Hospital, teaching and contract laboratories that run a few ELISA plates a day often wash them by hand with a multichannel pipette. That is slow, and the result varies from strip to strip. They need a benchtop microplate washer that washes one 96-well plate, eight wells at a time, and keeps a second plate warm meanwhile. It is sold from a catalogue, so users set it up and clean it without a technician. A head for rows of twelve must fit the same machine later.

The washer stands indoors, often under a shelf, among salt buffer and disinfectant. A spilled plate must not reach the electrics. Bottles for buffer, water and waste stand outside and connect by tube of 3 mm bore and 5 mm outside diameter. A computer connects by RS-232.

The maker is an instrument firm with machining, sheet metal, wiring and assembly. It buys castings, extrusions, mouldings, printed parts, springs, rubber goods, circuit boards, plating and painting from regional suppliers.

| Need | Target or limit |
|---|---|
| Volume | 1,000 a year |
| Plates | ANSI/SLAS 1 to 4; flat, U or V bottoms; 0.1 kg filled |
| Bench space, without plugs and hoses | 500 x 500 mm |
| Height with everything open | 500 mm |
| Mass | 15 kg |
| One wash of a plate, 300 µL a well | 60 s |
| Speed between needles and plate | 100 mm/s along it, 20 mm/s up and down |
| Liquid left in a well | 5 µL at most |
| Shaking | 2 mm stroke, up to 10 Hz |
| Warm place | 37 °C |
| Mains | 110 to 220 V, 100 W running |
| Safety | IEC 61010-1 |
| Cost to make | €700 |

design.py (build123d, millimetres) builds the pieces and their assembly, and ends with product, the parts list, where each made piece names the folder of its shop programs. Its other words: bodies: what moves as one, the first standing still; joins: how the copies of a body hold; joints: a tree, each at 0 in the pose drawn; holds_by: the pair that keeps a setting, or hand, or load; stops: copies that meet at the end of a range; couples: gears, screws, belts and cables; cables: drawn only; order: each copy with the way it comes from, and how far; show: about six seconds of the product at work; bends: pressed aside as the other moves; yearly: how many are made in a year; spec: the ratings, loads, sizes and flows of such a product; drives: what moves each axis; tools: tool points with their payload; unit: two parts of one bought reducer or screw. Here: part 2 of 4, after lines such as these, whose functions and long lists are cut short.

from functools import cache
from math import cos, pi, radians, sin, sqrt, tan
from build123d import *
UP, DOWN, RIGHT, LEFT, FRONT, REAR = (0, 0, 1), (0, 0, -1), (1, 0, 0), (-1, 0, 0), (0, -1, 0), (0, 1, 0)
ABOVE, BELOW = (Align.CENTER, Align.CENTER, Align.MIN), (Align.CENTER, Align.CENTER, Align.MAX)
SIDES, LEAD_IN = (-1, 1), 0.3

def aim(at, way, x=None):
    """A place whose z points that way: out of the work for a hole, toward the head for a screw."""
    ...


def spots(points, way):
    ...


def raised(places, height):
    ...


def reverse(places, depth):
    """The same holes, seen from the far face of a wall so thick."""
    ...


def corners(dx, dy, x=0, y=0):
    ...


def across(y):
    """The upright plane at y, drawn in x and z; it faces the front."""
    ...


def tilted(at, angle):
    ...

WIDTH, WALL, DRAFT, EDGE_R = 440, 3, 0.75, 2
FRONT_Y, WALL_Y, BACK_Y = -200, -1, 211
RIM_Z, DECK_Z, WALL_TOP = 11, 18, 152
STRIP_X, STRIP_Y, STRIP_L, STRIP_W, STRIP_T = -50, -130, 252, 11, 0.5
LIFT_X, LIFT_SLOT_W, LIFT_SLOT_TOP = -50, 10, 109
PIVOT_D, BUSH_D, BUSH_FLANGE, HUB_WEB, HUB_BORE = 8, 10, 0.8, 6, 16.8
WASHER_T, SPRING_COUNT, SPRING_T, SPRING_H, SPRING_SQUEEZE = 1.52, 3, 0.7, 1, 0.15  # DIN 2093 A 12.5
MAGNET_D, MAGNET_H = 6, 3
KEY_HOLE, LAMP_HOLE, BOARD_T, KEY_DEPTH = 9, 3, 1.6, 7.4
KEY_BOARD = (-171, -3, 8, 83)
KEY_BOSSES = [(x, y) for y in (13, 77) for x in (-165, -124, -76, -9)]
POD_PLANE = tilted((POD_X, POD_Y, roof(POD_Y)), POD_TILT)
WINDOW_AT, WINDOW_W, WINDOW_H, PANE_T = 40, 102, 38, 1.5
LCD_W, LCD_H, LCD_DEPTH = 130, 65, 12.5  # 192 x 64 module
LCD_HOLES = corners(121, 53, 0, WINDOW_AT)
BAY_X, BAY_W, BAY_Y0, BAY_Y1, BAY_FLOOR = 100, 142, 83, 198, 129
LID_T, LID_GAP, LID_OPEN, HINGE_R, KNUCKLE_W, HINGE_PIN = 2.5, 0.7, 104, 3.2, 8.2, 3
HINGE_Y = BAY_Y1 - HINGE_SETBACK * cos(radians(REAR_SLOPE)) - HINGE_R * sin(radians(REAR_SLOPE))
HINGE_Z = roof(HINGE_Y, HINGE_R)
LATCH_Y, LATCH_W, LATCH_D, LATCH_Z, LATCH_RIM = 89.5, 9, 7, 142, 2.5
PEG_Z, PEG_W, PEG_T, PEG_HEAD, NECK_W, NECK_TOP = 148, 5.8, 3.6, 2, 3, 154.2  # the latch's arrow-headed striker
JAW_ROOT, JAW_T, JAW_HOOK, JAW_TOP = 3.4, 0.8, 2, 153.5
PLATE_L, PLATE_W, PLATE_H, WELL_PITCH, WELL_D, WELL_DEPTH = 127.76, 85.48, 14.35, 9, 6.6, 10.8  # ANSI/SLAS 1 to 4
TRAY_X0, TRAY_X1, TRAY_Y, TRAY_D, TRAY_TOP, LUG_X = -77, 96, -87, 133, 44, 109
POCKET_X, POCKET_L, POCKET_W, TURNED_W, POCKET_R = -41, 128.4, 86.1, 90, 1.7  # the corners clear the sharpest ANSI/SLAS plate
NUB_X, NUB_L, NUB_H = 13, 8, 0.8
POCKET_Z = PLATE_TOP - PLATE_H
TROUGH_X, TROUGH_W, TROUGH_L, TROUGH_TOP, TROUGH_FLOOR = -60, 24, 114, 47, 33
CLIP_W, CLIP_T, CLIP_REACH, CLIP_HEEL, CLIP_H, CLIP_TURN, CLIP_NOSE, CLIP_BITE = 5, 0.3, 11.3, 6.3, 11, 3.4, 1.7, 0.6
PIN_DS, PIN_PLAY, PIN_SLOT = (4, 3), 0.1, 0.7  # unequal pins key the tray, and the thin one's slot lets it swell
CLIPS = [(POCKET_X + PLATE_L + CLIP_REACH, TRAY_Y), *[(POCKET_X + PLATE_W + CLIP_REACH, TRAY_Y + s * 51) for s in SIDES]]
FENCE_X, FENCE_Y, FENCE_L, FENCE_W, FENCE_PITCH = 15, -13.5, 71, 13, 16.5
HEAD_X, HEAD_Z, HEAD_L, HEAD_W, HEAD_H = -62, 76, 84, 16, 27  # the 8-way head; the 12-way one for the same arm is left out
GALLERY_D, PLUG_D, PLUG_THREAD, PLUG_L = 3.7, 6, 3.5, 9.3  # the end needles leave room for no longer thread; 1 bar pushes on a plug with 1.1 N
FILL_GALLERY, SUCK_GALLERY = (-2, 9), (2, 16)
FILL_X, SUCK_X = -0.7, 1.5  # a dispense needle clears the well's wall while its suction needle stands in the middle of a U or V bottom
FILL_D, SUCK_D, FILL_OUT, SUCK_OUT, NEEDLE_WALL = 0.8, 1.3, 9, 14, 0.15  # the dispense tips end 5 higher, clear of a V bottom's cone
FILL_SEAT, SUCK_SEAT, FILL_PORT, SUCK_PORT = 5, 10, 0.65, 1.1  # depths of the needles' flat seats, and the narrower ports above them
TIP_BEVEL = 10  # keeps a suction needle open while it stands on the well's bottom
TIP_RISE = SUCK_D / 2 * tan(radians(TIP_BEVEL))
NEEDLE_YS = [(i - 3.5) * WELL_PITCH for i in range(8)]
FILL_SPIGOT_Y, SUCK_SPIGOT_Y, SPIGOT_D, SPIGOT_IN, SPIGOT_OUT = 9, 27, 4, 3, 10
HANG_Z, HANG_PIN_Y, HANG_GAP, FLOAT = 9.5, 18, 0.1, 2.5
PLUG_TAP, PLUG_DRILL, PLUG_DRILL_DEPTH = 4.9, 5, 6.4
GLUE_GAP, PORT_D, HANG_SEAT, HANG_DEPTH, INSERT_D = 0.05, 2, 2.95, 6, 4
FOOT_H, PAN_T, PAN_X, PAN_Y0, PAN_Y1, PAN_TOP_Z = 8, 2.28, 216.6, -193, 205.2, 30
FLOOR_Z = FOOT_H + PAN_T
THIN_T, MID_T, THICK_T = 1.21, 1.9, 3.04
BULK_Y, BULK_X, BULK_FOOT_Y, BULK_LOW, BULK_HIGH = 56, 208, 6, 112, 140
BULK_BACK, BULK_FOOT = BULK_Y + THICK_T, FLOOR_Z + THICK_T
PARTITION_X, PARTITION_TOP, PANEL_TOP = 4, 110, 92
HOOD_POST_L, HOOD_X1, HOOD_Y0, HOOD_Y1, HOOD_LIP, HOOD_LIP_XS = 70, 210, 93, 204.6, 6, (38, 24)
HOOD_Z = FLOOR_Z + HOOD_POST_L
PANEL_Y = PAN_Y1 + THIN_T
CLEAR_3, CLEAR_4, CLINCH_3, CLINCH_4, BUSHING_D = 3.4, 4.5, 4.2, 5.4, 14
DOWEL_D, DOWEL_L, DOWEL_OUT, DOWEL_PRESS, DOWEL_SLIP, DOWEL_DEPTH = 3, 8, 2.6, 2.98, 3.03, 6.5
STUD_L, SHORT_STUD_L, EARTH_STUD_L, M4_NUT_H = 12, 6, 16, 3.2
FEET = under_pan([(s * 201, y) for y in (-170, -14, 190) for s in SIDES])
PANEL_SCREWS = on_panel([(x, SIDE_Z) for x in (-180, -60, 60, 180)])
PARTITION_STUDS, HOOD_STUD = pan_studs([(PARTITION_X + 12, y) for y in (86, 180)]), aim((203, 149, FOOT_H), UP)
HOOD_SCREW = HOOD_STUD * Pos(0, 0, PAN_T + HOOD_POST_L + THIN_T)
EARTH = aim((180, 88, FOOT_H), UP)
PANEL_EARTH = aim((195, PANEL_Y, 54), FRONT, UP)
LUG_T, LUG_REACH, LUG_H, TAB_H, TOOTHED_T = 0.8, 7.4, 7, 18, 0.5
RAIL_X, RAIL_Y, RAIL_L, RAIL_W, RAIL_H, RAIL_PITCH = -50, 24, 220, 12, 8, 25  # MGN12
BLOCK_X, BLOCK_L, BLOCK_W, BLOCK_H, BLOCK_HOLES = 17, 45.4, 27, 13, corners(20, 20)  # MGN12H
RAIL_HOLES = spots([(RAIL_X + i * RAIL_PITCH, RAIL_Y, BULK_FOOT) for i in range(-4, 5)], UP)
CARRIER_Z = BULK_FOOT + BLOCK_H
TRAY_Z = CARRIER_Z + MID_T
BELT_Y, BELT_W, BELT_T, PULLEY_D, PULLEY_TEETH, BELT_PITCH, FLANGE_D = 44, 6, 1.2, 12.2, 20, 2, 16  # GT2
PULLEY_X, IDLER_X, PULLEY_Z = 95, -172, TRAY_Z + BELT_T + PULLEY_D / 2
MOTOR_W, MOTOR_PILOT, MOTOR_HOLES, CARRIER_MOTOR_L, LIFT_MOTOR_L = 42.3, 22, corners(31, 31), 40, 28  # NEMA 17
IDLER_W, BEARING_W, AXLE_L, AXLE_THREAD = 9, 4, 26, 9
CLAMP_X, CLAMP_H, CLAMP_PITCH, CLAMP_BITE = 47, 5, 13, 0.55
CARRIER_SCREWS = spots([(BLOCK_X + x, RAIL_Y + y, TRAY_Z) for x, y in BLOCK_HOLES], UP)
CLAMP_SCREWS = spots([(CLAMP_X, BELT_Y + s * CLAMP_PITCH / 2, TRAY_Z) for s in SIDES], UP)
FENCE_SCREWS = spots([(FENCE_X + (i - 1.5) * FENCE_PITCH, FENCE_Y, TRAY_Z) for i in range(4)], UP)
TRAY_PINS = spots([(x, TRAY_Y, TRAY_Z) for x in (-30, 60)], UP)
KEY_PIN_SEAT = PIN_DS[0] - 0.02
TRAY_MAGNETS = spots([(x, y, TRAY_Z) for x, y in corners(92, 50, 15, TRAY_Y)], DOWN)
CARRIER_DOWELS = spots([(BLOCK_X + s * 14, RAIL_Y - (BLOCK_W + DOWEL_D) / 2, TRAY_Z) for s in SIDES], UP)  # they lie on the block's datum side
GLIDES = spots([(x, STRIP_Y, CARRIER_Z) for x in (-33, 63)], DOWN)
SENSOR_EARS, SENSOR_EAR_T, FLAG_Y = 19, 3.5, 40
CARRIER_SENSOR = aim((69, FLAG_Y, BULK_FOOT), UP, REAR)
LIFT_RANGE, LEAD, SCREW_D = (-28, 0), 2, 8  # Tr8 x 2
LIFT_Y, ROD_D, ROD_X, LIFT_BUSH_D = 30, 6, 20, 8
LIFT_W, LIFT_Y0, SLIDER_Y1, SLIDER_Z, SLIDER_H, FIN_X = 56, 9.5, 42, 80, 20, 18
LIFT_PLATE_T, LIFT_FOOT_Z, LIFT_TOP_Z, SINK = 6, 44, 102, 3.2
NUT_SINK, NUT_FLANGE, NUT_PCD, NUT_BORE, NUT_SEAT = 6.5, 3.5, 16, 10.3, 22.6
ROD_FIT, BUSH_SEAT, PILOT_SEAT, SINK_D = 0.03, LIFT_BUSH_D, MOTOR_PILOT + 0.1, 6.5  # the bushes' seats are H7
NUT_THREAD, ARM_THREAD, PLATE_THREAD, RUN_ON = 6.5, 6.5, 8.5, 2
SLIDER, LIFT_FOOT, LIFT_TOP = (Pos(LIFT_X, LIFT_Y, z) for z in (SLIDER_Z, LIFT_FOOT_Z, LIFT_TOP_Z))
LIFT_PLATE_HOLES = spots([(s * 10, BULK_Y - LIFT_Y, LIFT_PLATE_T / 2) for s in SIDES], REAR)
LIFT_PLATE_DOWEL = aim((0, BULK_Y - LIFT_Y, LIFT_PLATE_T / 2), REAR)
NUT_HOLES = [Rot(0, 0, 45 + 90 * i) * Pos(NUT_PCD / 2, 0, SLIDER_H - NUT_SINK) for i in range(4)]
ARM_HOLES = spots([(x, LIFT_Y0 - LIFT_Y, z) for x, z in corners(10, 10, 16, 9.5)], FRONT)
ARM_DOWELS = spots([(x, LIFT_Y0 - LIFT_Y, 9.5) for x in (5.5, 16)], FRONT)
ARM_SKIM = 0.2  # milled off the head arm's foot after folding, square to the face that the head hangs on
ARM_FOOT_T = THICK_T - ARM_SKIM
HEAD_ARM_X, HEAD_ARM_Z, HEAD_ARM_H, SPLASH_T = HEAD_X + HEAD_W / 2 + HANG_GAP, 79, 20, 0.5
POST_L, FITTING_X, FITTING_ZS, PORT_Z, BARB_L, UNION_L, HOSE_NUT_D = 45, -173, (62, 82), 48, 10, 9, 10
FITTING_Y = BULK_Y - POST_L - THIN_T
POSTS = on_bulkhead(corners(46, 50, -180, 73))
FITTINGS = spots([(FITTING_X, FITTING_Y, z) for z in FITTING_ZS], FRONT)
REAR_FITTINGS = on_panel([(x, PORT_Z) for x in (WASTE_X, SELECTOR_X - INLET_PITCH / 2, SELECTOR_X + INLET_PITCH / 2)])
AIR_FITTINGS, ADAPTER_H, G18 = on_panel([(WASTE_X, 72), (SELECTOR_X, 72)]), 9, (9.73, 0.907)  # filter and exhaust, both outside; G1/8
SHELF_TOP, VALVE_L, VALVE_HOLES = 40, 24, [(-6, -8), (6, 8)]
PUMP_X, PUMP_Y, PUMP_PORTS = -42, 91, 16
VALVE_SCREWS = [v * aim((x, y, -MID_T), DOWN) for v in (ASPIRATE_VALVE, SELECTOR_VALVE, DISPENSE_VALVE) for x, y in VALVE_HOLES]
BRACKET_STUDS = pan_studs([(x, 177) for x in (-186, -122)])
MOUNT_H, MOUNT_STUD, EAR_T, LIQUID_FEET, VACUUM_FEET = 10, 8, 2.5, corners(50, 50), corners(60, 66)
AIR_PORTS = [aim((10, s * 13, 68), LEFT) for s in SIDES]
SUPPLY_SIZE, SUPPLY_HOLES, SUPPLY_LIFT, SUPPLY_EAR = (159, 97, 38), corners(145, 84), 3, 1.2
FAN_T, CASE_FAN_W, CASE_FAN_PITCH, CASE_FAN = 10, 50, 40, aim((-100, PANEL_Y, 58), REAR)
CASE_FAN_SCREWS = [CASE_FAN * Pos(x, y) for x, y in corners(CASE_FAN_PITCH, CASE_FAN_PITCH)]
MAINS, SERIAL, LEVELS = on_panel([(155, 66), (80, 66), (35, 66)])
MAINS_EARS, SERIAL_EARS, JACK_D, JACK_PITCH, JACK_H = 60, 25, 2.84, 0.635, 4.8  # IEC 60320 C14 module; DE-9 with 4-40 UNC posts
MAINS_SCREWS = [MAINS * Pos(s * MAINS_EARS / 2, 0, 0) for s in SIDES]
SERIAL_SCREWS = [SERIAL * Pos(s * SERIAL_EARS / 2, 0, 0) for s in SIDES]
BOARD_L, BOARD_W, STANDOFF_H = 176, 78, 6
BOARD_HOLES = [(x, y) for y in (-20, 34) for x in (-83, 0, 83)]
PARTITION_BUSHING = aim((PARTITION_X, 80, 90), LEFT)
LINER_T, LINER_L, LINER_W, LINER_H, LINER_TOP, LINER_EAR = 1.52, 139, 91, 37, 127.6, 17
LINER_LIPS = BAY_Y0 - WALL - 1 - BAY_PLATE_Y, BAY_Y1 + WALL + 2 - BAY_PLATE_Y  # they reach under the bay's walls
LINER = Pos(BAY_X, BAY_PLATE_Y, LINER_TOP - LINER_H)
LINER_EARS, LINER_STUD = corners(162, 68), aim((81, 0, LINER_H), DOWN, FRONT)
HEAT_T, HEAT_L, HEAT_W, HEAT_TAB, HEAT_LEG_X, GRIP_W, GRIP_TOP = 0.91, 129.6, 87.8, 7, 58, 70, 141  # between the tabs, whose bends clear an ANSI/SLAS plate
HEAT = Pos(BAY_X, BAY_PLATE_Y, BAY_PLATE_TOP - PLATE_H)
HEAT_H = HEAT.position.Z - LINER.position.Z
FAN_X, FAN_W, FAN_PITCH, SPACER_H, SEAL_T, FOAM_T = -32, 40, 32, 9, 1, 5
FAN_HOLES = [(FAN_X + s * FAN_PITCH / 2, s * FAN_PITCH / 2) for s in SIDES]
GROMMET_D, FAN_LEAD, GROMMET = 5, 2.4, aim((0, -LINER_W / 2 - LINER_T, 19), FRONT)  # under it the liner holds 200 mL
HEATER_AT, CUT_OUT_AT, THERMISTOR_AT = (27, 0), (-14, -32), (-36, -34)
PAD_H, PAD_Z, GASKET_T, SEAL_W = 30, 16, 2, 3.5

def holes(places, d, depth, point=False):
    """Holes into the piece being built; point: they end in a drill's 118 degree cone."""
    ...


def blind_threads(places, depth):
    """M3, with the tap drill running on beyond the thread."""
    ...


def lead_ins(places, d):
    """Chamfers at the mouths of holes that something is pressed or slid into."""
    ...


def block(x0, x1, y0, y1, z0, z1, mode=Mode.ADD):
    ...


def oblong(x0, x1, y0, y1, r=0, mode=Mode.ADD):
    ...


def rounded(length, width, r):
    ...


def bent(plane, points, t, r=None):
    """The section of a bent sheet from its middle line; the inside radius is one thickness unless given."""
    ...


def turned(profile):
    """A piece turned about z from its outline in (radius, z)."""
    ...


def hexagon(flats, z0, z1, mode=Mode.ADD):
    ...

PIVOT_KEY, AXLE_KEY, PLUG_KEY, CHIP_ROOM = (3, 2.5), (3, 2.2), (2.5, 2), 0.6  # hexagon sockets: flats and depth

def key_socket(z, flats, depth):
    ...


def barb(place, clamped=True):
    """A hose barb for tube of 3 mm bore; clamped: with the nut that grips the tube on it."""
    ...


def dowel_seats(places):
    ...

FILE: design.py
def make_partition():
    """A wall between the wet side and the mains, and a hood with two lips that sheds drips clear of supply and inlet."""
    t, foot_y, flange = THIN_T, PARTITION_STUDS[0].position.Y - 7, PAN_Y1 - PAN_T - 0.5
    x, z, top, y0, y1 = PARTITION_X + t / 2, FLOOR_Z + t / 2, HOOD_Z + t / 2, HOOD_Y0 + 2 * t, HOOD_Y1 - 2 * t
    low, high = FLOOR_Z + 2 * t, HOOD_Z - t
    with BuildPart() as partition:
        with BuildSketch(Plane.YZ.offset(PARTITION_X)):
            Polygon((BULK_BACK + 0.4, FLOOR_Z), (foot_y - 2, FLOOR_Z), (foot_y - 2, low), (flange, low), (flange, PAN_TOP_Z + 0.5),
                    (HOOD_Y1, PAN_TOP_Z + 0.5), (HOOD_Y1, high), (y0 - 2, high), (y0 - 2, PARTITION_TOP), (BULK_BACK + 0.4, PARTITION_TOP), align=None)
        extrude(amount=t, dir=RIGHT)
        extrude(bent(across(foot_y), [(x + 20, z), (x, z), (x, z + 10)], t), amount=flange - PAN_T - foot_y, dir=REAR)
        extrude(bent(across(y0), [(x, top - 10), (x, top), (HOOD_X1, top)], t), amount=y1 - y0, dir=REAR)
        for x0, y, s in zip(HOOD_LIP_XS, (HOOD_Y0 + t / 2, HOOD_Y1 - t / 2), SIDES):
            extrude(bent(Plane.YZ.offset(x0), [(y - s * 10, top), (y, top), (y, HOOD_Z + HOOD_LIP)], t), amount=HOOD_X1 - x0, dir=RIGHT)
        holes(raised(PARTITION_STUDS, PAN_T + t) + [HOOD_SCREW], CLEAR_4, t)
        holes(raised(PARTITION_STUDS[1:], PAN_T + HOOD_POST_L + t), 12, t)  # for the nut driver
        holes([PARTITION_BUSHING], BUSHING_D, t)
    return partition.part


def make_rear_panel():
    with BuildPart() as panel:
        with BuildSketch(across(PANEL_Y)):
            oblong(-BULK_X, BULK_X, RIM_Z, PANEL_TOP, 3)
            for x, z, count, length, pitch in ((CASE_FAN.position.X, CASE_FAN.position.Z, 6, 44, 5.5), (112, 39, 19, 14, 8)):  # the case fan's outlet, and the inlet behind the supply
                with Locations((x, z)):
                    with GridLocations(pitch, 0, count, 1):
                        SlotOverall(length, 3, rotation=90, mode=Mode.SUBTRACT)
            with Locations((MAINS.position.X, MAINS.position.Z)):
                RectangleRounded(47.5, 27.5, 1, mode=Mode.SUBTRACT)
            with Locations((SERIAL.position.X, SERIAL.position.Z)):
                RectangleRounded(18.4, 10.4, 2, mode=Mode.SUBTRACT)
        extrude(amount=THIN_T)
        holes(PANEL_SCREWS, CLEAR_4, THIN_T)
        holes(MAINS_SCREWS, CLINCH_3, THIN_T)
        holes(SERIAL_SCREWS + CASE_FAN_SCREWS, CLEAR_3, THIN_T)
        holes(REAR_FITTINGS + AIR_FITTINGS, 6.2, THIN_T)
        holes([LEVELS], 12.2, THIN_T)
        holes(raised([PANEL_EARTH], THIN_T), 4, THIN_T)
    return panel.part


def make_valve_bracket():
    top, foot, front, leg = SHELF_TOP - MID_T / 2, FLOOR_Z + MID_T / 2, 68, 163
    with BuildPart() as bracket:
        extrude(bent(Plane.YZ.offset(-198), [(front, FLOOR_Z), (front, top), (leg, top), (leg, foot), (leg + 21, foot)], MID_T), amount=88, dir=RIGHT)
        holes(VALVE_SCREWS, CLEAR_3, MID_T)
        holes(raised(BRACKET_STUDS, PAN_T + MID_T), CLEAR_4, MID_T)
    return bracket.part


def make_fitting_panel():
    with BuildPart() as panel:
        with BuildSketch(across(FITTING_Y + THIN_T)):
            oblong(-208.5, -151.5, 18, 103.5, 3)
        extrude(amount=THIN_T)
        holes(raised(POSTS, POST_L + THIN_T), CLEAR_3, THIN_T)
        holes(FITTINGS, 6.2, THIN_T)
    return panel.part


# ================================================================ carrier
def make_carrier_plate():
    z, back, neck = CARRIER_Z + MID_T / 2, BULK_Y - 1, (BLOCK_X - 25, BLOCK_X + 25)
    flag_x, root = CARRIER_SENSOR.position.X + 2, FLAG_Y + 1.5 * MID_T
    with BuildPart() as plate:
        with BuildSketch(Plane.XY.offset(CARRIER_Z)) as plan:
            Polygon((-42, -138), (72, -138), (72, -30), (48, -7), (neck[1], -7), (neck[1], 32.5), (53, 32.5), (53, root), (flag_x, root),
                    (flag_x, back), (neck[0], back), (neck[0], -7), (-18, -7), (-42, -30), align=None)
            fillet([v for v in plan.vertices() if abs(v.Y - root) > 1], 2)
            oblong(-20, 50, -120, -36, 10, Mode.SUBTRACT)
        extrude(amount=MID_T)
        extrude(bent(Plane.YZ.offset(flag_x), [(back - 3, z), (FLAG_Y, z), (FLAG_Y, BULK_FOOT + 4)], MID_T), amount=13, dir=LEFT)
        holes(CARRIER_SCREWS, CLEAR_3, MID_T)
        holes(CLAMP_SCREWS + FENCE_SCREWS, CLINCH_3, MID_T)
        holes(TRAY_PINS[:1], KEY_PIN_SEAT, MID_T)
        holes(TRAY_PINS[1:] + CARRIER_DOWELS, DOWEL_PRESS, MID_T)
        holes(GLIDES, 4, MID_T)
    return plate.part


def glide_profile():
    h = CARRIER_Z - DECK_Z - STRIP_T - 0.05
    return [(0, -1.8), (1.75, -1.8), (2.04, -1.5), (2.04, 0), (5, 0), (5, h - 1), (4, h), (0, h)]


def make_glide():
    return turned(glide_profile())


def tray_outline():
    with BuildSketch() as plan:
        y0, y1 = TRAY_Y - TRAY_D / 2, TRAY_Y + TRAY_D / 2
        Polygon((TRAY_X0, y0), (TRAY_X1, y0), (TRAY_X1, TRAY_Y - 15), (LUG_X, TRAY_Y - 11), (LUG_X, TRAY_Y + 11), (TRAY_X1, TRAY_Y + 15),
                (TRAY_X1, y1), (TRAY_X0, y1), align=None)
        fillet(plan.vertices(), 3.5)
    return plan.sketch


def tray_pocket():
    """A T on its side: the plate lies along x under the 8-way head, and along y, between two nubs, under the 12-way head."""
    x0, x1, x2, a, b = POCKET_X, POCKET_X + TURNED_W, POCKET_X + POCKET_L, POCKET_W / 2, POCKET_L / 2
    wall = b + NUB_H
    rear = [(x2, a), (x1, a), (x1, wall), (NUB_X + NUB_L / 2, wall), (NUB_X + 1, b), (NUB_X - 1, b), (NUB_X - NUB_L / 2, wall), (x0, wall)]
    with BuildSketch() as pocket:
        with Locations((0, TRAY_Y)):
            Polygon(*rear, *[(x, -y) for x, y in reversed(rear)], align=None)
        fillet(pocket.vertices(), POCKET_R)
    return pocket.sketch


def clip_channels():
    with BuildSketch() as channels:
        with Locations(*[(x - 7, y) for x, y in CLIPS]):
            RectangleRounded(24, CLIP_W + 1.4, 3)
    return channels.sketch


def trough():
    with BuildSketch() as plan:
        with Locations((TROUGH_X, TRAY_Y)):
            RectangleRounded(TROUGH_W, TROUGH_L, 3.5)
    return plan.sketch


def pin_slot():
    with BuildSketch() as slot:
        with Locations((TRAY_PINS[1].position.X, TRAY_Y)):
            SlotCenterToCenter(PIN_SLOT, PIN_DS[1] + PIN_PLAY)
    return slot.sketch


CLIP_SCREWS = spots([(x, y, POCKET_Z) for x, y in CLIPS], UP)
PIN_SEAT, PIN_DEPTH, MAGNET_SEAT = PIN_DS[0] + PIN_PLAY, 7, (MAGNET_D - 0.1, MAGNET_H + 0.05)


def make_tray():
    with BuildPart() as tray:
        extrude(Pos(0, 0, TRAY_Z) * tray_outline(), amount=TROUGH_TOP - TRAY_Z, dir=UP)
        block(POCKET_X, WIDTH, FRONT_Y, 0, TRAY_TOP, TROUGH_TOP, Mode.SUBTRACT)
        for plan, floor in ((tray_pocket(), POCKET_Z), (clip_channels(), POCKET_Z), (trough(), TROUGH_FLOOR)):
            extrude(Pos(0, 0, floor) * plan, amount=TROUGH_TOP, dir=UP, mode=Mode.SUBTRACT)
        holes(CLIP_SCREWS, 2.5, POCKET_Z - TRAY_Z)
        holes(reverse(TRAY_PINS[:1], 0), PIN_SEAT, PIN_DEPTH, point=True)
        lead_ins(reverse(TRAY_PINS[:1], 0), PIN_SEAT)
        extrude(Pos(0, 0, TRAY_Z) * pin_slot(), amount=PIN_DEPTH, dir=UP, mode=Mode.SUBTRACT)
        holes(TRAY_MAGNETS, *MAGNET_SEAT)
        lead_ins(TRAY_MAGNETS, MAGNET_SEAT[0])
    return tray.part


def make_plate_clip():
    """A hairpin, drawn free; the screw hole is its origin. The plate slides down its 12 degree ramp, which starts outside the pocket,
    and its nose presses the side of the plate's flange with 1.7 N, so that it has nothing to hook over."""
    z, turn, nose, tail = CLIP_T / 2, -CLIP_HEEL - CLIP_TURN, CLIP_T / 2 - CLIP_REACH - CLIP_BITE, radians(30)
    line = [(3.5, z), (-CLIP_HEEL, z), (-CLIP_HEEL, CLIP_H), (turn, CLIP_H), (nose, CLIP_NOSE), (nose + 1.3 * sin(tail), CLIP_NOSE - 1.3 * cos(tail))]
    with BuildPart() as clip:
        extrude(bent(Plane.XZ, line, CLIP_T, 4 * CLIP_T), amount=CLIP_W / 2, both=True)
        holes([Pos(0, 0, CLIP_T)], 2.7, CLIP_T)
    return clip.part


FENCE, FENCE_H = Pos(FENCE_X, FENCE_Y, TRAY_Z), TRAY_TOP - TRAY_Z
FENCE_HOLES = raised([FENCE.inverse() * p for p in FENCE_SCREWS], FENCE_H)


def fence_outline():
    return rounded(FENCE_L, FENCE_W, 1.5)


def make_tray_fence():
    with BuildPart() as fence:
        extrude(fence_outline(), amount=FENCE_H)
        holes(FENCE_HOLES, CLEAR_3, FENCE_H)
        holes(FENCE_HOLES, SINK_D, SINK)
    return fence.part


CLAMP_L, CLAMP_WAY, TOOTH_GAP, TOOTH_DEPTH = 12, BELT_W + 0.8, 1.2, BELT_T + 0.3
CLAMP_HOLES = [Pos(0, s * CLAMP_PITCH / 2, CLAMP_H) for s in SIDES]


def clamp_outline():
    return rounded(CLAMP_L, CLAMP_PITCH + 8, 1.5)


def clamp_teeth():
    with BuildSketch() as gaps:
        with GridLocations(BELT_PITCH, 0, 5, 1):
            SlotOverall(BELT_W + 0.6, TOOTH_GAP, rotation=90)
    return gaps.sketch


def make_belt_clamp():
    """It takes five teeth of the endless belt to their full depth; the face that lies on the carrier plate is z = 0."""
    with BuildPart() as clamp:
        extrude(clamp_outline(), amount=CLAMP_H)
        Box(CLAMP_L, CLAMP_WAY, BELT_T - CLAMP_BITE, align=ABOVE, mode=Mode.SUBTRACT)
        extrude(clamp_teeth(), amount=TOOTH_DEPTH, dir=UP, mode=Mode.SUBTRACT)
        holes(CLAMP_HOLES, CLEAR_3, CLAMP_H)
    return clamp.part


def idler_profile():
    r, f, w, seat = PULLEY_D / 2, FLANGE_D / 2, IDLER_W / 2, 4.495
    return [(seat + 0.3, -w), (f, -w), (f, 1 - w), (r, 1 - w), (r, w - 1), (f, w - 1), (f, w), (3.9, w), (3.9, w - 1), (seat, w - 1), (seat, 0.3 - w)]


def make_idler():
    return turned(idler_profile())


def idler_axle_profile():
    return [(0, -AXLE_L), (1.5, -AXLE_L), (2, 0.5 - AXLE_L), (2, 0), (2.7, 0), (2.7, 0.8), (4, 0.8), (4, 4.9), (3.6, 5.3), (0, 5.3)]


def make_idler_axle():
    with BuildPart() as axle:
        add(turned(idler_axle_profile()))
        key_socket(idler_axle_profile()[-1][1], *AXLE_KEY)
    return axle.part


def idler_spacer_profile():
    length = BULK_Y - BELT_Y + IDLER_W / 2 - 2 * BEARING_W
    return [(2.05, 0), (5, 0), (5, length - 2.3), (4.7, length - 2), (2.7, length - 2), (2.7, length), (2.05, length)]


def make_idler_spacer():
    return turned(idler_spacer_profile())


# ================================================================ lift and head
def lift_plate_outline():
    with BuildSketch() as plan:
        oblong(-LIFT_W / 2, LIFT_W / 2, LIFT_Y0 - LIFT_Y, BULK_Y - LIFT_Y, 2)
    return plan.sketch


def rod_holes(z):
    return [Pos(s * ROD_X, 0, z) for s in SIDES]


def make_lift_foot():
    with BuildPart() as plate:
        extrude(lift_plate_outline(), amount=LIFT_PLATE_T)
        holes(rod_holes(LIFT_PLATE_T), ROD_D - ROD_FIT, LIFT_PLATE_T)
        lead_ins(rod_holes(LIFT_PLATE_T), ROD_D)
        blind_threads(LIFT_PLATE_HOLES, PLATE_THREAD)
        dowel_seats([LIFT_PLATE_DOWEL])
    return plate.part


LIFT_MOTOR_HOLES = spots([(x, y, 0) for x, y in MOTOR_HOLES], DOWN)


def make_lift_motor_plate():
    with BuildPart() as plate:
        extrude(lift_plate_outline(), amount=LIFT_PLATE_T)
        holes(rod_holes(LIFT_PLATE_T), ROD_D + ROD_FIT, LIFT_PLATE_T)
        lead_ins(reverse(rod_holes(0), 0), ROD_D)
        holes([Pos(0, 0, LIFT_PLATE_T)], PILOT_SEAT, LIFT_PLATE_T)
        lead_ins([Pos(0, 0, LIFT_PLATE_T)], PILOT_SEAT)
        holes(LIFT_MOTOR_HOLES, CLEAR_3, LIFT_PLATE_T)
        holes(LIFT_MOTOR_HOLES, SINK_D, SINK)
        blind_threads(LIFT_PLATE_HOLES, PLATE_THREAD)
        dowel_seats([LIFT_PLATE_DOWEL])
    return plate.part


def slider_outline():
    """The fin at the back breaks the beam of the home switch."""
    x, y0, y1, tip = LIFT_W / 2, LIFT_Y0 - LIFT_Y, SLIDER_Y1 - LIFT_Y + 1, BULK_Y - LIFT_Y - 4
    with BuildSketch() as plan:
        Polygon((-x, y0), (x, y0), (x, y1 - 2), (FIN_X + 1, y1 - 2), (FIN_X + 1, tip), (FIN_X - 1, tip), (FIN_X - 1, y1 - 1), (FIN_X - 5, y1 - 1),
                (FIN_X - 9, y1), (-x, y1), align=None)
        fillet([v for v in plan.vertices() if v.Y < tip - 1 and abs(v.X - FIN_X) < 2], 3)
        fillet([v for v in plan.vertices() if abs(v.X) > x - 1], 2)
    return plan.sketch


def make_slider():
    with BuildPart() as slider:
        extrude(slider_outline(), amount=SLIDER_H, dir=UP)
        holes(rod_holes(SLIDER_H), BUSH_SEAT, SLIDER_H)
        lead_ins(rod_holes(SLIDER_H), BUSH_SEAT)
        holes([Pos(0, 0, SLIDER_H)], NUT_BORE, SLIDER_H)
        holes([Pos(0, 0, SLIDER_H)], NUT_SEAT, NUT_SINK)
        blind_threads(NUT_HOLES, NUT_THREAD)
        blind_threads(ARM_HOLES, ARM_THREAD)
        dowel_seats(ARM_DOWELS)
    return slider.part


ARM_SCREWS, ARM_PINS = (raised([SLIDER * p for p in places], ARM_FOOT_T) for places in (ARM_HOLES, ARM_DOWELS))


def folded_arm():
    x, y = HEAD_ARM_X + THICK_T / 2, LIFT_Y0 + ARM_SKIM - THICK_T / 2
    with BuildPart() as arm:
        extrude(bent(Plane.XY.offset(HEAD_ARM_Z), [(x, TRAY_Y - 38), (x, y), (LIFT_X + 26, y)], THICK_T), amount=HEAD_ARM_H, dir=UP)
        with BuildSketch(Plane.YZ.offset(HEAD_ARM_X)):  # upright slots in which the head floats
            with Locations((TRAY_Y, HEAD_Z + HANG_Z + FLOAT / 2)):
                SlotOverall(4 + FLOAT + 0.8, 4.6, rotation=90)
                with GridLocations(2 * HANG_PIN_Y, 0, 2, 1):
                    RectangleRounded(3.5, 3 + FLOAT, 1.4)
        extrude(amount=THICK_T, dir=RIGHT, mode=Mode.SUBTRACT)
        fillet(arm.edges().filter_by(Axis.X).group_by(Axis.Y)[0], 3)
        holes(ARM_SCREWS, CLEAR_3, THICK_T)
    return arm.part


def make_head_arm():
    with BuildPart() as arm:
        add(folded_arm())
        split(bisect_by=across(LIFT_Y0))
        holes(ARM_PINS, DOWEL_SLIP, THICK_T)
    return arm.part


def make_splash_strip():
    with BuildPart() as strip:
        with BuildSketch(across(LIFT_Y0 - ARM_FOOT_T)):
            oblong(LIFT_X - 14, LIFT_X + 28, 62, 136, 3)
            oblong(HEAD_ARM_X - 0.4, HEAD_ARM_X + 2 * THICK_T + 0.2, HEAD_ARM_Z - 0.4, HEAD_ARM_Z + HEAD_ARM_H + 0.4, 0.5, Mode.SUBTRACT)
        extrude(amount=SPLASH_T)
        holes(raised(ARM_SCREWS, SPLASH_T), SINK_D, SPLASH_T)
    return strip.part


PLUGS = [aim((x, s * HEAD_L / 2, z), (0, s, 0)) for x, z in (FILL_GALLERY, SUCK_GALLERY) for s in SIDES]
SPIGOTS = spots([(-HEAD_W / 2, FILL_SPIGOT_Y, FILL_GALLERY[1]), (-HEAD_W / 2, SUCK_SPIGOT_Y, SUCK_GALLERY[1])], LEFT)
FILL_HOLES = spots([(FILL_X, y, 0) for y in NEEDLE_YS], DOWN)
SUCK_HOLES = spots([(SUCK_X, y, 0) for y in NEEDLE_YS], DOWN)
HANG_PINS = spots([(HEAD_W / 2, s * HANG_PIN_Y, HANG_Z) for s in SIDES], RIGHT)
THUMB = aim((HEAD_W / 2, 0, HANG_Z), RIGHT)
NEEDLE_SEATS = [(FILL_HOLES, FILL_D, FILL_SEAT, FILL_PORT, FILL_GALLERY[1] - GALLERY_D / 2 + 1),
                (SUCK_HOLES, SUCK_D, SUCK_SEAT, SUCK_PORT, SUCK_GALLERY[1] - GALLERY_D / 2 + 0.5)]


def head_outline():
    return rounded(HEAD_W, HEAD_L, 0.5)


def make_wash_head():
    with BuildPart() as head:
        extrude(head_outline(), amount=HEAD_H)
        holes(PLUGS[::2], GALLERY_D, HEAD_L)
        holes(PLUGS, PLUG_DRILL, PLUG_DRILL_DEPTH, point=True)
        holes(PLUGS, PLUG_D, PLUG_TAP)
        for places, d, seat, port, through in NEEDLE_SEATS:  # the needles are pushed home dry, and the glue wicks in from the chamfer
            holes(places, d + GLUE_GAP, seat)
            holes(places, port, through)
            lead_ins(places, d + GLUE_GAP)
        holes(SPIGOTS, SPIGOT_D + 2 * GLUE_GAP, SPIGOT_IN)
        for place, (x, _) in zip(SPIGOTS, (FILL_GALLERY, SUCK_GALLERY)):
            holes([place], PORT_D, HEAD_W / 2 + x)
        holes(HANG_PINS, HANG_SEAT, HANG_DEPTH)
        holes([THUMB], INSERT_D, HANG_DEPTH)
    return head.part


def needle(d, length):
    with BuildPart() as tube:
        with BuildSketch():
            Circle(d / 2)
            Circle(d / 2 - NEEDLE_WALL, mode=Mode.SUBTRACT)
        extrude(amount=length)
    return tube.part


def make_dispense_needle():
    return needle(FILL_D, FILL_SEAT + FILL_OUT)


def make_suction_needle():
    with BuildPart() as tube:
        add(needle(SUCK_D, SUCK_SEAT + SUCK_OUT))
        split(bisect_by=tilted((0, 0, TIP_RISE), TIP_BEVEL))
    return tube.part


RING_AT, RING_GROOVE = 7.9, 1.3


def plug_profile():
    """Its cone seats on the one that the tap drill leaves: it is then flush, and 0.65 short of the end needle's port."""
    nose, groove, z0, z1 = GALLERY_D / 2 - 0.05, 1.02, RING_GROOVE / 2 - RING_AT, -RING_GROOVE / 2 - RING_AT
    dog, r = PLUG_DRILL / 2 - 0.15, PLUG_D / 2
    cone = [(x, -PLUG_DRILL_DEPTH - 0.6 * (PLUG_DRILL / 2 - x)) for x in (nose, dog)]
    return [(0, -PLUG_L), (nose - 0.3, -PLUG_L), (nose, 0.3 - PLUG_L), (nose, z1), (groove, z1), (groove, z0), (nose, z0),
            *cone, (dog, -PLUG_THREAD), (r, r - dog - PLUG_THREAD), (r, 0), (0, 0)]


def make_gallery_plug():
    with BuildPart() as plug:
        add(turned(plug_profile()))
        key_socket(0, *PLUG_KEY)
    return plug.part


def spigot_profile():
    r = SPIGOT_D / 2
    return [(1, 0.2 - SPIGOT_IN), (r - 0.3, 0.2 - SPIGOT_IN), (r, 0.5 - SPIGOT_IN), (r, 0), (3, 0), (3, 1.5), (1.6, 1.5), (1.6, 5.5), (2, 5.5),
            (1.4, SPIGOT_OUT), (1, SPIGOT_OUT)]


def make_spigot():
    return turned(spigot_profile())


THUMB_GRIP, THUMB_D, THUMB_H = HANG_GAP + THICK_T + 0.15, 10, 6


def thumbscrew_profile():
    r, top = THUMB_D / 2, THUMB_GRIP + THUMB_H
    return [(0, -5), (1.1, -5), (1.5, -4.6), (1.5, -1.1), (1.15, -1.1), (1.15, 0), (2, 0), (2, THUMB_GRIP), (r - 0.5, THUMB_GRIP),
            (r, THUMB_GRIP + 0.5), (r, top - 0.5), (r - 0.5, top), (0, top)]


def make_thumbscrew():
    return turned(thumbscrew_profile())


# ================================================================ incubator
LINER_HOLES = spots([(x, y, -LINER_T) for x, y in FAN_HOLES], DOWN)


def make_liner():
    """A tub that is heated from its dry underside; its rim closes the bay, and it can be wiped when the heat plate is lifted out."""
    t, x, y, z = LINER_T, LINER_L / 2, LINER_W / 2, LINER_H - LINER_T / 2
    with BuildPart() as liner:
        Box(LINER_L - 2 * t, LINER_W - 2 * t, t, align=BELOW)
        for plane, span, length, lips in ((Plane.XZ, x, y, (-x - LINER_EAR, x + LINER_EAR)), (Plane.YZ, y, x, LINER_LIPS)):
            for s, lip in zip(SIDES, lips):
                wall = s * (span + t / 2)
                extrude(bent(plane, [(wall - s * 10, -t / 2), (wall, -t / 2), (wall, z), (lip, z)], t), amount=length - t - 1, both=True)
        with BuildSketch(Plane.XY.offset(LINER_H - t)):  # the ears run on beside the lips
            for s in SIDES:
                oblong(*sorted((s * (x + 2 * t), s * (x + LINER_EAR))), *LINER_LIPS)
        extrude(amount=t)
        holes(LINER_HOLES + [Pos(x, y, LINER_H) for x, y in LINER_EARS], CLEAR_3, t)
        holes(reverse([LINER_STUD], 0), 4, t)
        holes([GROMMET], GROMMET_D, t)
    return liner.part

def corner_seal():
    """Closes a folded corner of the liner, up to its rim."""
    corner = Pos(LINER_L / 2, LINER_W / 2)
    with BuildPart() as seal:
        block(-SEAL_W, LINER_T, -SEAL_W, LINER_T, -LINER_T, LINER_H - 2 * LINER_T)
        add(corner.inverse() * make_liner(), mode=Mode.SUBTRACT)
    return seal.part


def make_heat_plate():
    """A cradle that stands loose in the liner and is lifted out, with the microplate, by the tall grip at its front."""
    t = HEAT_T
    x, y, z, tab = (HEAT_L + t) / 2, (HEAT_W + t) / 2, -t / 2, 14
    with BuildPart() as plate:
        with BuildSketch(Plane.XY.offset(-t)):
            Rectangle(2 * HEAT_LEG_X - 3 * t, HEAT_W - 2 * t)
            with Locations((FAN_X, 0)):  # the fan blows up under the wells, and the air goes back down through the slot
                Circle(FAN_W / 2 - 2, mode=Mode.SUBTRACT)
            with Locations((40, 0)):
                SlotOverall(66, 16, rotation=90, mode=Mode.SUBTRACT)
        extrude(amount=t)
        for s, top in zip(SIDES, (GRIP_TOP - HEAT.position.Z, HEAT_TAB)):
            extrude(bent(Plane.YZ, [(s * (y - 5), z), (s * y, z), (s * y, top)], t), amount=GRIP_W / 2, both=True)
            extrude(bent(Plane.XZ, [(s * (HEAT_LEG_X - 5), z), (s * x, z), (s * x, HEAT_TAB)], t), amount=tab, both=True)
            for side in SIDES:
                leg = [(s * (HEAT_LEG_X - 5), z), (s * HEAT_LEG_X, z), (s * HEAT_LEG_X, -HEAT_H)]
                extrude(bent(across(side * (tab + 4)), leg, t), amount=HEAT_W / 2 - tab - 8, dir=(0, side, 0))
        fillet(plate.edges().filter_by(Axis.Y).group_by(Axis.Z)[-1], 5)
    return plate.part


def heat_spacer_profile():
    return [(1.6, 0), (3, 0), (3, SPACER_H - 0.3), (2.7, SPACER_H), (1.6, SPACER_H)]


def make_heat_spacer():
    return turned(heat_spacer_profile())


def make_floor_pad():
    with BuildPart() as pad:
        with BuildSketch():
            RectangleRounded(LINER_L + 3, LINER_W + 3, 2)
            oblong(THERMISTOR_AT[0] - 9, 24, -LINER_W, CUT_OUT_AT[1] + 6, 2, Mode.SUBTRACT)  # room for thermistor, cut-out and leads
        extrude(amount=FOAM_T)
        holes([Pos(x, y, FOAM_T) for x, y in FAN_HOLES], 9, FOAM_T)
    return pad.part


def wall_pad(length):
    with BuildPart() as pad:
        with BuildSketch():
            RectangleRounded(length, PAD_H, 1)
        extrude(amount=FOAM_T)
    return pad.part


def make_long_pad():
    with BuildPart() as pad:
        add(wall_pad(LINER_L + 2 * LINER_T + 2 * FOAM_T))
        holes([Pos(0, GROMMET.position.Z - PAD_Z, FOAM_T)], GROMMET_D + 4, FOAM_T)
    return pad.part


def make_short_pad():
    return wall_pad(LINER_W + 2 * LINER_T - 0.4)


def make_bay_gasket():
    with BuildPart() as gasket:
        with BuildSketch():
            oblong(-LINER_L / 2 - 7, LINER_L / 2 + 7, *LINER_LIPS, 2)
            RectangleRounded(LINER_L + 2, LINER_W + 2, 1, mode=Mode.SUBTRACT)
        extrude(amount=GASKET_T)
    return gasket.part


# ================================================================ boards
def make_main_board():
    with BuildPart() as board:
        Box(BOARD_L, BOARD_W, BOARD_T, align=ABOVE)
        holes([Pos(x, y, BOARD_T) for x, y in BOARD_HOLES], 3.2, BOARD_T)
    return board.part


def make_key_board():
    with BuildPart() as board:
        block(*KEY_BOARD, 0, BOARD_T)
        holes([Pos(x, y, BOARD_T) for x, y in KEY_BOSSES], 2.5, BOARD_T)
    return board.part


# ================================================================ standard parts
HEADS = {"ISO4762": {3: (5.5, 3, 2.5), 4: (7, 4, 3)}, "ISO7380": {3: (5.7, 1.65, 2), 4: (7.6, 2.2, 2.5)},
         "ISO7045": {2.5: (5, 2.1, 0), 3: (5.6, 2.4, 0), 4: (8, 3.1, 0)}, "TAPPING": {2.2: (4, 1.8, 0), 2.9: (5.5, 2.4, 0)}}


@cache
def screw(kind, d, length):
    across_head, height, key = HEADS[kind][d]
    r, tip = across_head / 2, 0.12 * d
    crown = {"ISO4762": [(r, 0.9 * height), (r - 0.25, height)], "ISO7380": [(r, 0.15 * height), (0.9 * r, 0.4 * height), (0.45 * r, height)]}
    with BuildPart() as part:
        add(turned([(0, -length), (d / 2 - tip, -length), (d / 2, tip - length), (d / 2, 0), (r, 0),
                    *crown.get(kind, [(r, 0.45 * height), (0.6 * r, height)]), (0, height)]))
        if key:
            hexagon(key, 0.45 * height, height, Mode.SUBTRACT)
        else:
            with Locations((0, 0, height), Pos(0, 0, height) * Rot(0, 0, 90)):
                Box(r, 0.7, 0.55 * height, align=BELOW, mode=Mode.SUBTRACT)
    return part.part


@cache
def ring(bore, d, z0, z1):
    return turned([(bore / 2, z0), (d / 2, z0), (d / 2, z1), (bore / 2, z1)])


@cache
def pin(d, length):
    c = d / 10
    return turned([(0, 0), (d / 2 - c, 0), (d / 2, c), (d / 2, length - c), (d / 2 - c, length), (0, length)])


@cache
def grooved_pin():
    with BuildPart() as part:
        add(pin(HINGE_PIN, 12))
        with PolarLocations(HINGE_PIN / 2, 3):  # the ridges beside the grooves, 3.2 across, bite into the plastic and aren't drawn
            Box(0.5, 0.3, 6, align=ABOVE, mode=Mode.SUBTRACT)
    return part.part


@cache
def nut(d, flats, height):
    with BuildPart() as part:
        hexagon(flats, 0, height)
        holes([Pos(0, 0, height)], d, height)
    return part.part


@cache
def clinch(d, shank, body, height):
    return turned([(d / 2, -0.9), (shank / 2, -0.9), (shank / 2, 0), (body / 2, 0), (body / 2, height), (d / 2, height)])


def stud(length):
    return turned([(0, 0), (2, 0), (2, length - 0.5), (1.5, length), (0, length)])


def lock_nut():
    with BuildPart() as part:
        add(nut(6, 10, 5.2))
        add(turned([(3, 5.2), (4.7, 5.2), (4, 7), (3, 7)]))
    return part.part


def magnet():
    return turned([(0, 0), (MAGNET_D / 2, 0), (MAGNET_D / 2, MAGNET_H), (0, MAGNET_H)])


def hood_post():
    with BuildPart() as part:
        hexagon(7, 0, HOOD_POST_L)
        holes([Pos(0, 0, HOOD_POST_L), aim((0, 0, 0), DOWN)], 4, STUD_L)
    return part.part


def hex_spacer(length):
    with BuildPart() as part:
        hexagon(5.5, 0, length)
        Cylinder(1.5, 4, align=BELOW)
        holes([Pos(0, 0, length)], 3, 5)
    return part.part


def o_ring(bore, cord):
    with BuildPart() as part:
        Torus((bore + cord) / 2, cord / 2)
    return part.part


def bushing():
    r = BUSHING_D / 2
    return turned([(r - 1.2, -5), (r - 0.3, -5), (r, -4.5), (r, 0), (r + 1.5, 0), (r + 1.5, 1.2), (r - 0.6, 1.2), (r - 1.2, 0.6)])


def grommet():
    r, bore = GROMMET_D / 2, FAN_LEAD / 2
    return turned([(bore, -LINER_T - 1), (r + 1.2, -LINER_T - 1), (r + 1.2, -LINER_T), (r, -LINER_T), (r, 0), (r + 1.2, 0), (r + 1.2, 1), (bore, 1)])


def rubber_foot():
    return turned([(2.1, 0), (10, 0), (8.5, FOOT_H), (4.5, FOOT_H), (4.5, 3.5), (2.1, 3.5)])


def pump_mount():
    return turned([(2, 0), (6, 0), (6, MOUNT_H), (2, MOUNT_H), (2, MOUNT_H + MOUNT_STUD), (0, MOUNT_H + MOUNT_STUD), (0, 4.5), (2, 4.5)])


def pivot_cap():
    r = HUB_BORE / 2
    return turned([(r - 1, -3), (r - 0.2, -3), (r + 0.15, -2), (r + 0.15, 0), (r + 0.9, 0), (r + 0.4, 0.7), (0, 0.9), (0, -0.2), (r - 1, -0.2)])


def disc_spring():
    """At its free height. The nut, half a turn past touching, presses three in series with 450 N: both pivots then hold 2.8 N m dry
    and 1.5 N m oiled, against the cover's 1.1 N m. It takes up tolerance and creep."""
    return turned([(3.1, SPRING_H - SPRING_T), (6.25, 0), (6.25, SPRING_T), (3.1, SPRING_H)])


def ring_lug(bore, d):
    """Its crimp barrel is bent up beside the screw."""
    with BuildPart() as lug:
        with BuildSketch():
            Circle(d / 2)
            oblong(0, LUG_REACH + 1.7, -1.7, 1.7)
            Circle(bore / 2, mode=Mode.SUBTRACT)
        extrude(amount=LUG_T)
        with Locations((LUG_REACH, 0, LUG_T)):
            Cylinder(1.6, LUG_H - LUG_T, align=ABOVE)
    return lug.part


def earth_tab():
    """With the lead's locking receptacle pushed on."""
    with BuildPart() as tab:
        add(ring_lug(4.3, 8))
        block(LUG_REACH - 1.2, LUG_REACH + 1.7, -3.8, 3.8, LUG_T + 2, TAB_H)
    return tab.part


def toothed_washer():
    with BuildPart() as washer:
        with BuildSketch():
            Circle(4)
            Circle(2.15, mode=Mode.SUBTRACT)
            with PolarLocations(4, 11):
                Rectangle(2, 0.5, rotation=25, mode=Mode.SUBTRACT)
        extrude(amount=TOOTHED_T)
    return washer.part


def bulkhead_union(adapter=False):
    """Outside it has a barb, or as an adapter a G1/8 socket."""
    with BuildPart() as part:
        hexagon(*((14, 0, ADAPTER_H) if adapter else (10, 0, 3)))
        Cylinder(3, UNION_L, align=BELOW)
        barb(aim((0, 0, -UNION_L), DOWN), clamped=False)
        holes([Pos(0, 0, ADAPTER_H)], 2, ADAPTER_H + UNION_L)
        if adapter:
            holes([Pos(0, 0, ADAPTER_H)], G18[0], ADAPTER_H - 2)
        else:
            barb(aim((0, 0, 3), UP))
    return part.part


def hose_nut():
    """It is screwed onto the inner end of a union, and grips the tube on the barb."""
    r = HOSE_NUT_D / 2
    return turned([(3, -4), (r, -4), (r, BARB_L - 1), (r - 1, BARB_L), (2.6, BARB_L), (2.6, 0), (3, 0)])


# ================================================================ bought units
def microplate():
    with BuildPart() as plate:
        with BuildSketch():
            RectangleRounded(PLATE_L, PLATE_W, 3.2)
        extrude(amount=2.5)
        with BuildSketch():
            RectangleRounded(PLATE_L - 1.6, PLATE_W - 1.6, 1.5)
        extrude(amount=PLATE_H)
        with BuildSketch(Plane.XY.offset(PLATE_H)):
            with GridLocations(WELL_PITCH, WELL_PITCH, 12, 8):
                Circle(WELL_D / 2)
        extrude(amount=-WELL_DEPTH, mode=Mode.SUBTRACT)
        Box(PLATE_L - 5, PLATE_W - 5, 2.3, align=ABOVE, mode=Mode.SUBTRACT)
    return plate.part


def stepper(length, shaft):
    """NEMA 17 stator; the mounting face is z = 0 and the shaft points to +z."""
    with BuildPart() as motor:
        for z0, z1, corner in ((-8, 0, 4), (8 - length, -8, 6), (-length, 8 - length, 4)):
            with BuildSketch(Plane.XY.offset(z0)) as section:
                Rectangle(MOTOR_W, MOTOR_W)
                chamfer(section.vertices(), corner)
            extrude(amount=z1 - z0)
        Cylinder(MOTOR_PILOT / 2, 2, align=ABOVE)
        block(-8, 8, MOTOR_W / 2 - 1, MOTOR_W / 2 + 4, -length, 8 - length)  # keyed socket
        holes([Pos(0, 0, 2)], shaft + 0.1, length)
        holes([Pos(0, 0, -7)], 22.2, length - 14)
        holes([Pos(x, y) for x, y in MOTOR_HOLES], 3, 4.5)
    return motor.part


def rotor(length, shaft, out, flat=0):
    with BuildPart() as part:
        r = shaft / 2
        add(turned([(0, 2.5 - length), (r, 2.5 - length), (r, 7.1 - length), (11, 7.1 - length), (11, -7.1), (r, -7.1), (r, out - 0.5), (r - 0.5, out), (0, out)]))
        if flat:
            block(-r, r, r - 0.5, r, out - flat, out, Mode.SUBTRACT)
    return part.part


HUB_Z = 8


def pulley():
    r, f, w = PULLEY_D / 2, FLANGE_D / 2, IDLER_W / 2
    with BuildPart() as part:
        add(turned([(2.5, -w), (f, -w), (f, 1 - w), (r, 1 - w), (r, w - 1), (f, w - 1), (f, 11.5), (2.5, 11.5)]))
        with PolarLocations(r - 0.1, PULLEY_TEETH):
            Cylinder(0.6, IDLER_W - 2, mode=Mode.SUBTRACT)
        holes([aim((0, -f, HUB_Z), FRONT)], 3, f)
    return part.part


def belt():
    with BuildPart() as band:  # the teeth aren't drawn
        with BuildSketch():
            SlotCenterToCenter(PULLEY_X - IDLER_X, PULLEY_D + 2 * BELT_T)
            SlotCenterToCenter(PULLEY_X - IDLER_X, PULLEY_D, mode=Mode.SUBTRACT)
        extrude(amount=BELT_W / 2, both=True)
    return band.part


def rail_section(grow):
    with BuildSketch(Plane.YZ) as section:
        oblong(-RAIL_W / 2 - grow, RAIL_W / 2 + grow, 0, RAIL_H + grow)
        with Locations(*[(s * RAIL_W / 2, 5.8) for s in SIDES]):
            Circle(1.1 - grow, mode=Mode.SUBTRACT)
    return section.sketch


def rail():
    with BuildPart() as part:
        extrude(rail_section(0), amount=RAIL_L / 2, both=True)
        tops = [Pos(p.position.X - RAIL_X, 0, RAIL_H) for p in RAIL_HOLES]
        holes(tops, 3.5, RAIL_H)
        holes(tops, 6, 4.5)
    return part.part


def rail_block():
    with BuildPart() as part:
        block(-16.2, 16.2, -BLOCK_W / 2, BLOCK_W / 2, 3, BLOCK_H)
        block(-BLOCK_L / 2, BLOCK_L / 2, 0.3 - BLOCK_W / 2, BLOCK_W / 2 - 0.3, 3, BLOCK_H - 0.4)
        extrude(rail_section(0.04), amount=BLOCK_L, both=True, mode=Mode.SUBTRACT)
        holes([Pos(x, y, BLOCK_H) for x, y in BLOCK_HOLES], 3, 4)
    return part.part


def lead_nut():
    with BuildPart() as part:
        add(turned([(SCREW_D / 2, -11), (5.1, -11), (5.1, 0), (11, 0), (11, NUT_FLANGE), (SCREW_D / 2, NUT_FLANGE)]))
        holes([Pos(p.position.X, p.position.Y, NUT_FLANGE) for p in NUT_HOLES], CLEAR_3, NUT_FLANGE)
    return part.part


def home_switch():
    with BuildPart() as part:
        with BuildSketch():
            SlotOverall(SENSOR_EARS + 6.2, 6.2)
        extrude(amount=SENSOR_EAR_T)
        Box(12, 6.2, 10.8, align=ABOVE)
        block(-1.55, 1.55, -4, 4, 3, 11, Mode.SUBTRACT)
        holes([Pos(s * SENSOR_EARS / 2, 0, SENSOR_EAR_T) for s in SIDES], 3.3, SENSOR_EAR_T)
    return part.part


def valve(inlets):
    """A diaphragm valve: inlets toward +y, the outlet toward -y, the coil on top."""
    z = PORT_Z - SHELF_TOP
    with BuildPart() as part:
        Box(20 + (inlets[-1] - inlets[0]) / 2, VALVE_L, 16, align=ABOVE)
        with Locations((0, 0, 16)):
            Cylinder(9.5, 34, align=ABOVE)
        block(-5, 5, -3, 3, 50, 54)  # keyed socket
        for x in inlets:
            barb(aim((x, VALVE_L / 2, z), REAR))
        barb(aim((0, -VALVE_L / 2, z), FRONT))
        holes(spots([(x, y, 0) for x, y in VALVE_HOLES], DOWN), 3, 5)
    return part.part


def pump_ears(feet):
    with BuildSketch() as ears:
        with Locations(*[(x, 0) for x, _ in feet[:2]]):
            SlotCenterToCenter(2 * feet[-1][1], 10, rotation=90)
    extrude(ears.sketch, amount=EAR_T)
    holes([Pos(x, y, EAR_T) for x, y in feet], CLEAR_4, EAR_T)


def liquid_pump():
    z = PORT_Z - FLOOR_Z - MOUNT_H
    with BuildPart() as pump:
        block(-32, 32, -19, 19, 0, 6)
        block(-36, -6, -19, 19, 6, 44)
        with Locations(aim((-6, 0, 25), RIGHT)):
            Cylinder(15, 42, align=ABOVE)
        for s in SIDES:
            barb(aim((-36, s * PUMP_PORTS / 2, z), LEFT))
        pump_ears(LIQUID_FEET)
    return pump.part


def vacuum_pump():
    with BuildPart() as pump:
        block(-45, 45, -27, 27, 0, 6)
        block(12, 50, -25, 25, 6, 58)
        block(10, 52, -27, 27, 58, 78)
        with Locations(aim((12, 0, 30), LEFT)):
            Cylinder(23, 62, align=ABOVE)
        for port in AIR_PORTS:
            barb(port)
        pump_ears(VACUUM_FEET)
    return pump.part


def air_filter():
    with BuildPart() as part:
        add(turned([(1, -6), (4.865, -6), (4.865, 0), (6.5, 0), (6.5, 5), (12, 8), (12, 22), (4, 26), (1, 26)]))
        barb(Pos(0, 0, 26))
    return part.part


def silencer():
    return turned([(2.5, -6), (4.865, -6), (4.865, 0), (6.5, 0), (6.5, 4), (6, 4), (5, 26), (0, 26), (0, 22), (2.5, 22)])


def power_supply():
    length, width, height = SUPPLY_SIZE
    with BuildPart() as supply:
        Box(length, width, height, align=ABOVE)
        block(length / 2 - 14, length / 2, -width / 2, width / 2, 8, height, Mode.SUBTRACT)
        block(length / 2 - 13, length / 2 - 1, -34, 34, 8, 20)  # covered screw terminals
        with Locations((-8, 0, height)):
            with GridLocations(9, 28, 13, 3):
                Box(4, 22, 1, align=BELOW, mode=Mode.SUBTRACT)
        with Locations(*[(x, y, SUPPLY_EAR) for x, y in SUPPLY_HOLES]):
            Box(14, 13, height, align=ABOVE, mode=Mode.SUBTRACT)
        holes([Pos(x, y, SUPPLY_EAR) for x, y in SUPPLY_HOLES], CLEAR_4, SUPPLY_EAR)
    return supply.part


def mains_inlet():
    with BuildPart() as inlet:
        with BuildSketch():
            RectangleRounded(MAINS_EARS + 9, 31, 4)
        extrude(amount=3)
        with BuildSketch():
            RectangleRounded(47, 27, 1)
        extrude(amount=-26)
        with Locations((-11, 0, 3)):
            Box(17, 24.5, 16, align=BELOW, mode=Mode.SUBTRACT)
        with Locations(*[(-11 + x, y, -13) for x, y in ((2, -7), (2, 7), (-2, 0))]):
            Box(4, 2, 13, align=ABOVE)
        block(0, 8, -11, 11, 3, 4)  # fuse drawer
        block(11, 21, -9, 9, 3, 6)  # rocker
        holes([Pos(s * MAINS_EARS / 2, 0, 3) for s in SIDES], CLEAR_3, 3)
    return inlet.part


def serial_socket():
    with BuildPart() as socket:
        block(-15.5, 15.5, -6.3, 6.3, -THIN_T - 4, -THIN_T)
        block(-9.5, 9.5, -5, 5, -THIN_T - 10, -THIN_T)
        with BuildSketch(Plane.XY.offset(-THIN_T)) as shell:
            Trapezoid(17.4, 8, 80)
            fillet(shell.vertices(), 2)
        extrude(amount=6)
        holes([Pos((i - 4) * 1.385, 1.42 if i % 2 else -1.42, 6 - THIN_T) for i in range(9)], 1.1, 5)
        holes([Pos(s * SERIAL_EARS / 2, 0, -THIN_T) for s in SIDES], JACK_D, 4)
    return socket.part


def jack_post():
    with BuildPart() as post:
        hexagon(4.75, 0, JACK_H)
        Cylinder(JACK_D / 2, JACK_H, align=BELOW)
        holes([Pos(0, 0, JACK_H)], JACK_D, 4)
    return post.part


def level_socket():
    return turned([(0, -12), (4, -12), (4, -8), (6, -8), (6, 0), (7.5, 0), (7.5, 2), (6, 2), (6, 7), (4.6, 7), (4.6, -1), (0, -1)])


def display():
    """The face of its board is z = 0."""
    with BuildPart() as module:
        Box(LCD_W, LCD_H, BOARD_T, align=BELOW)
        Box(113, 50, LCD_DEPTH - WALL - PANE_T - 0.4, align=ABOVE)
        block(-26, 26, 27, 32, -BOARD_T - 7, -BOARD_T)  # keyed header
        holes([Pos(x, y - WINDOW_AT) for x, y in LCD_HOLES], 3.2, BOARD_T)
    return module.part


def push_latch():
    with BuildPart() as latch:
        Box(LATCH_W + 0.08, LATCH_D + 0.08, 10, align=BELOW)
        Box(LATCH_W + 4, LATCH_D + 2, 1, align=ABOVE)
        Box(5, 5, PEG_Z - LATCH_Z, align=ABOVE)
    return latch.part


def latch_jaw():
    """A springy hook, drawn closed: 0.9 behind the striker's head. The cam that opens it at the next push isn't drawn"""
    hook, top, stem = PEG_Z - LATCH_Z + PEG_HEAD + 0.85, JAW_TOP - LATCH_Z, JAW_ROOT + JAW_T
    with BuildPart() as jaw:
        with BuildSketch(Plane.XZ):
            Polygon((JAW_ROOT, 1), (stem, 1), (stem, hook + 0.4), (stem + 2, top - 1), (stem + 2, top), (JAW_ROOT + 1.4, top), (JAW_HOOK, hook + 0.6),
                    (JAW_HOOK, hook), (JAW_ROOT, hook - 1), align=None)
        extrude(amount=2, both=True)
    return jaw.part


def fan(width, pitch):
    r = width / 2 - 1.5
    with BuildPart() as part:
        with BuildSketch():
            RectangleRounded(width, width, 3)
            Circle(r, mode=Mode.SUBTRACT)
            Circle(10)
        extrude(amount=FAN_T)
        with Locations((0, 0, FAN_T / 2)):
            with PolarLocations((r + 10) / 2, 7):
                Box(r - 8.8, 8, 0.8, rotation=(35, 0, 0))
        holes([Pos(x, y, FAN_T) for x, y in corners(pitch, pitch)], CLEAR_3, FAN_T)
    return part.part


def slab(length, width, height):
    with BuildPart() as part:
        Box(length, width, height, align=ABOVE)
    return part.part


# ================================================================ places of the copies
LID = Pos(BAY_X, HINGE_Y, HINGE_Z) * Rot(-LID_OPEN, 0, 0)
LCD = POD_PLANE.location * Pos(0, WINDOW_AT, -LCD_DEPTH)
FOOT_NUTS = reverse(FEET, PAN_T)
EARTH_STUDS = [EARTH, PANEL_EARTH, LINER * LINER_STUD]
EARTH_SEATS = [stud_at * Pos(0, 0, t) for stud_at, t in zip(EARTH_STUDS, (PAN_T, THIN_T, LINER_T))]
MAINS_LUG, PANEL_LUG, LINER_LUG = raised(EARTH_SEATS, TOOTHED_T)
# The incoming earth lies on the pan's toothed washer under a nut of its own; the bonds go on above that, under a second washer and nut.
SUPPLY_LUG, PANEL_BOND, EARTH_TAB = (MAINS_LUG * Pos(0, 0, M4_NUT_H + i * LUG_T) * Rot(0, 0, 90 * i) for i in (1, 2, 3))
EARTH_WASHERS = EARTH_SEATS + raised([EARTH_TAB], LUG_T)
EARTH_NUTS = raised([MAINS_LUG, PANEL_LUG, LINER_LUG], LUG_T) + raised([EARTH_TAB], LUG_T + TOOTHED_T)
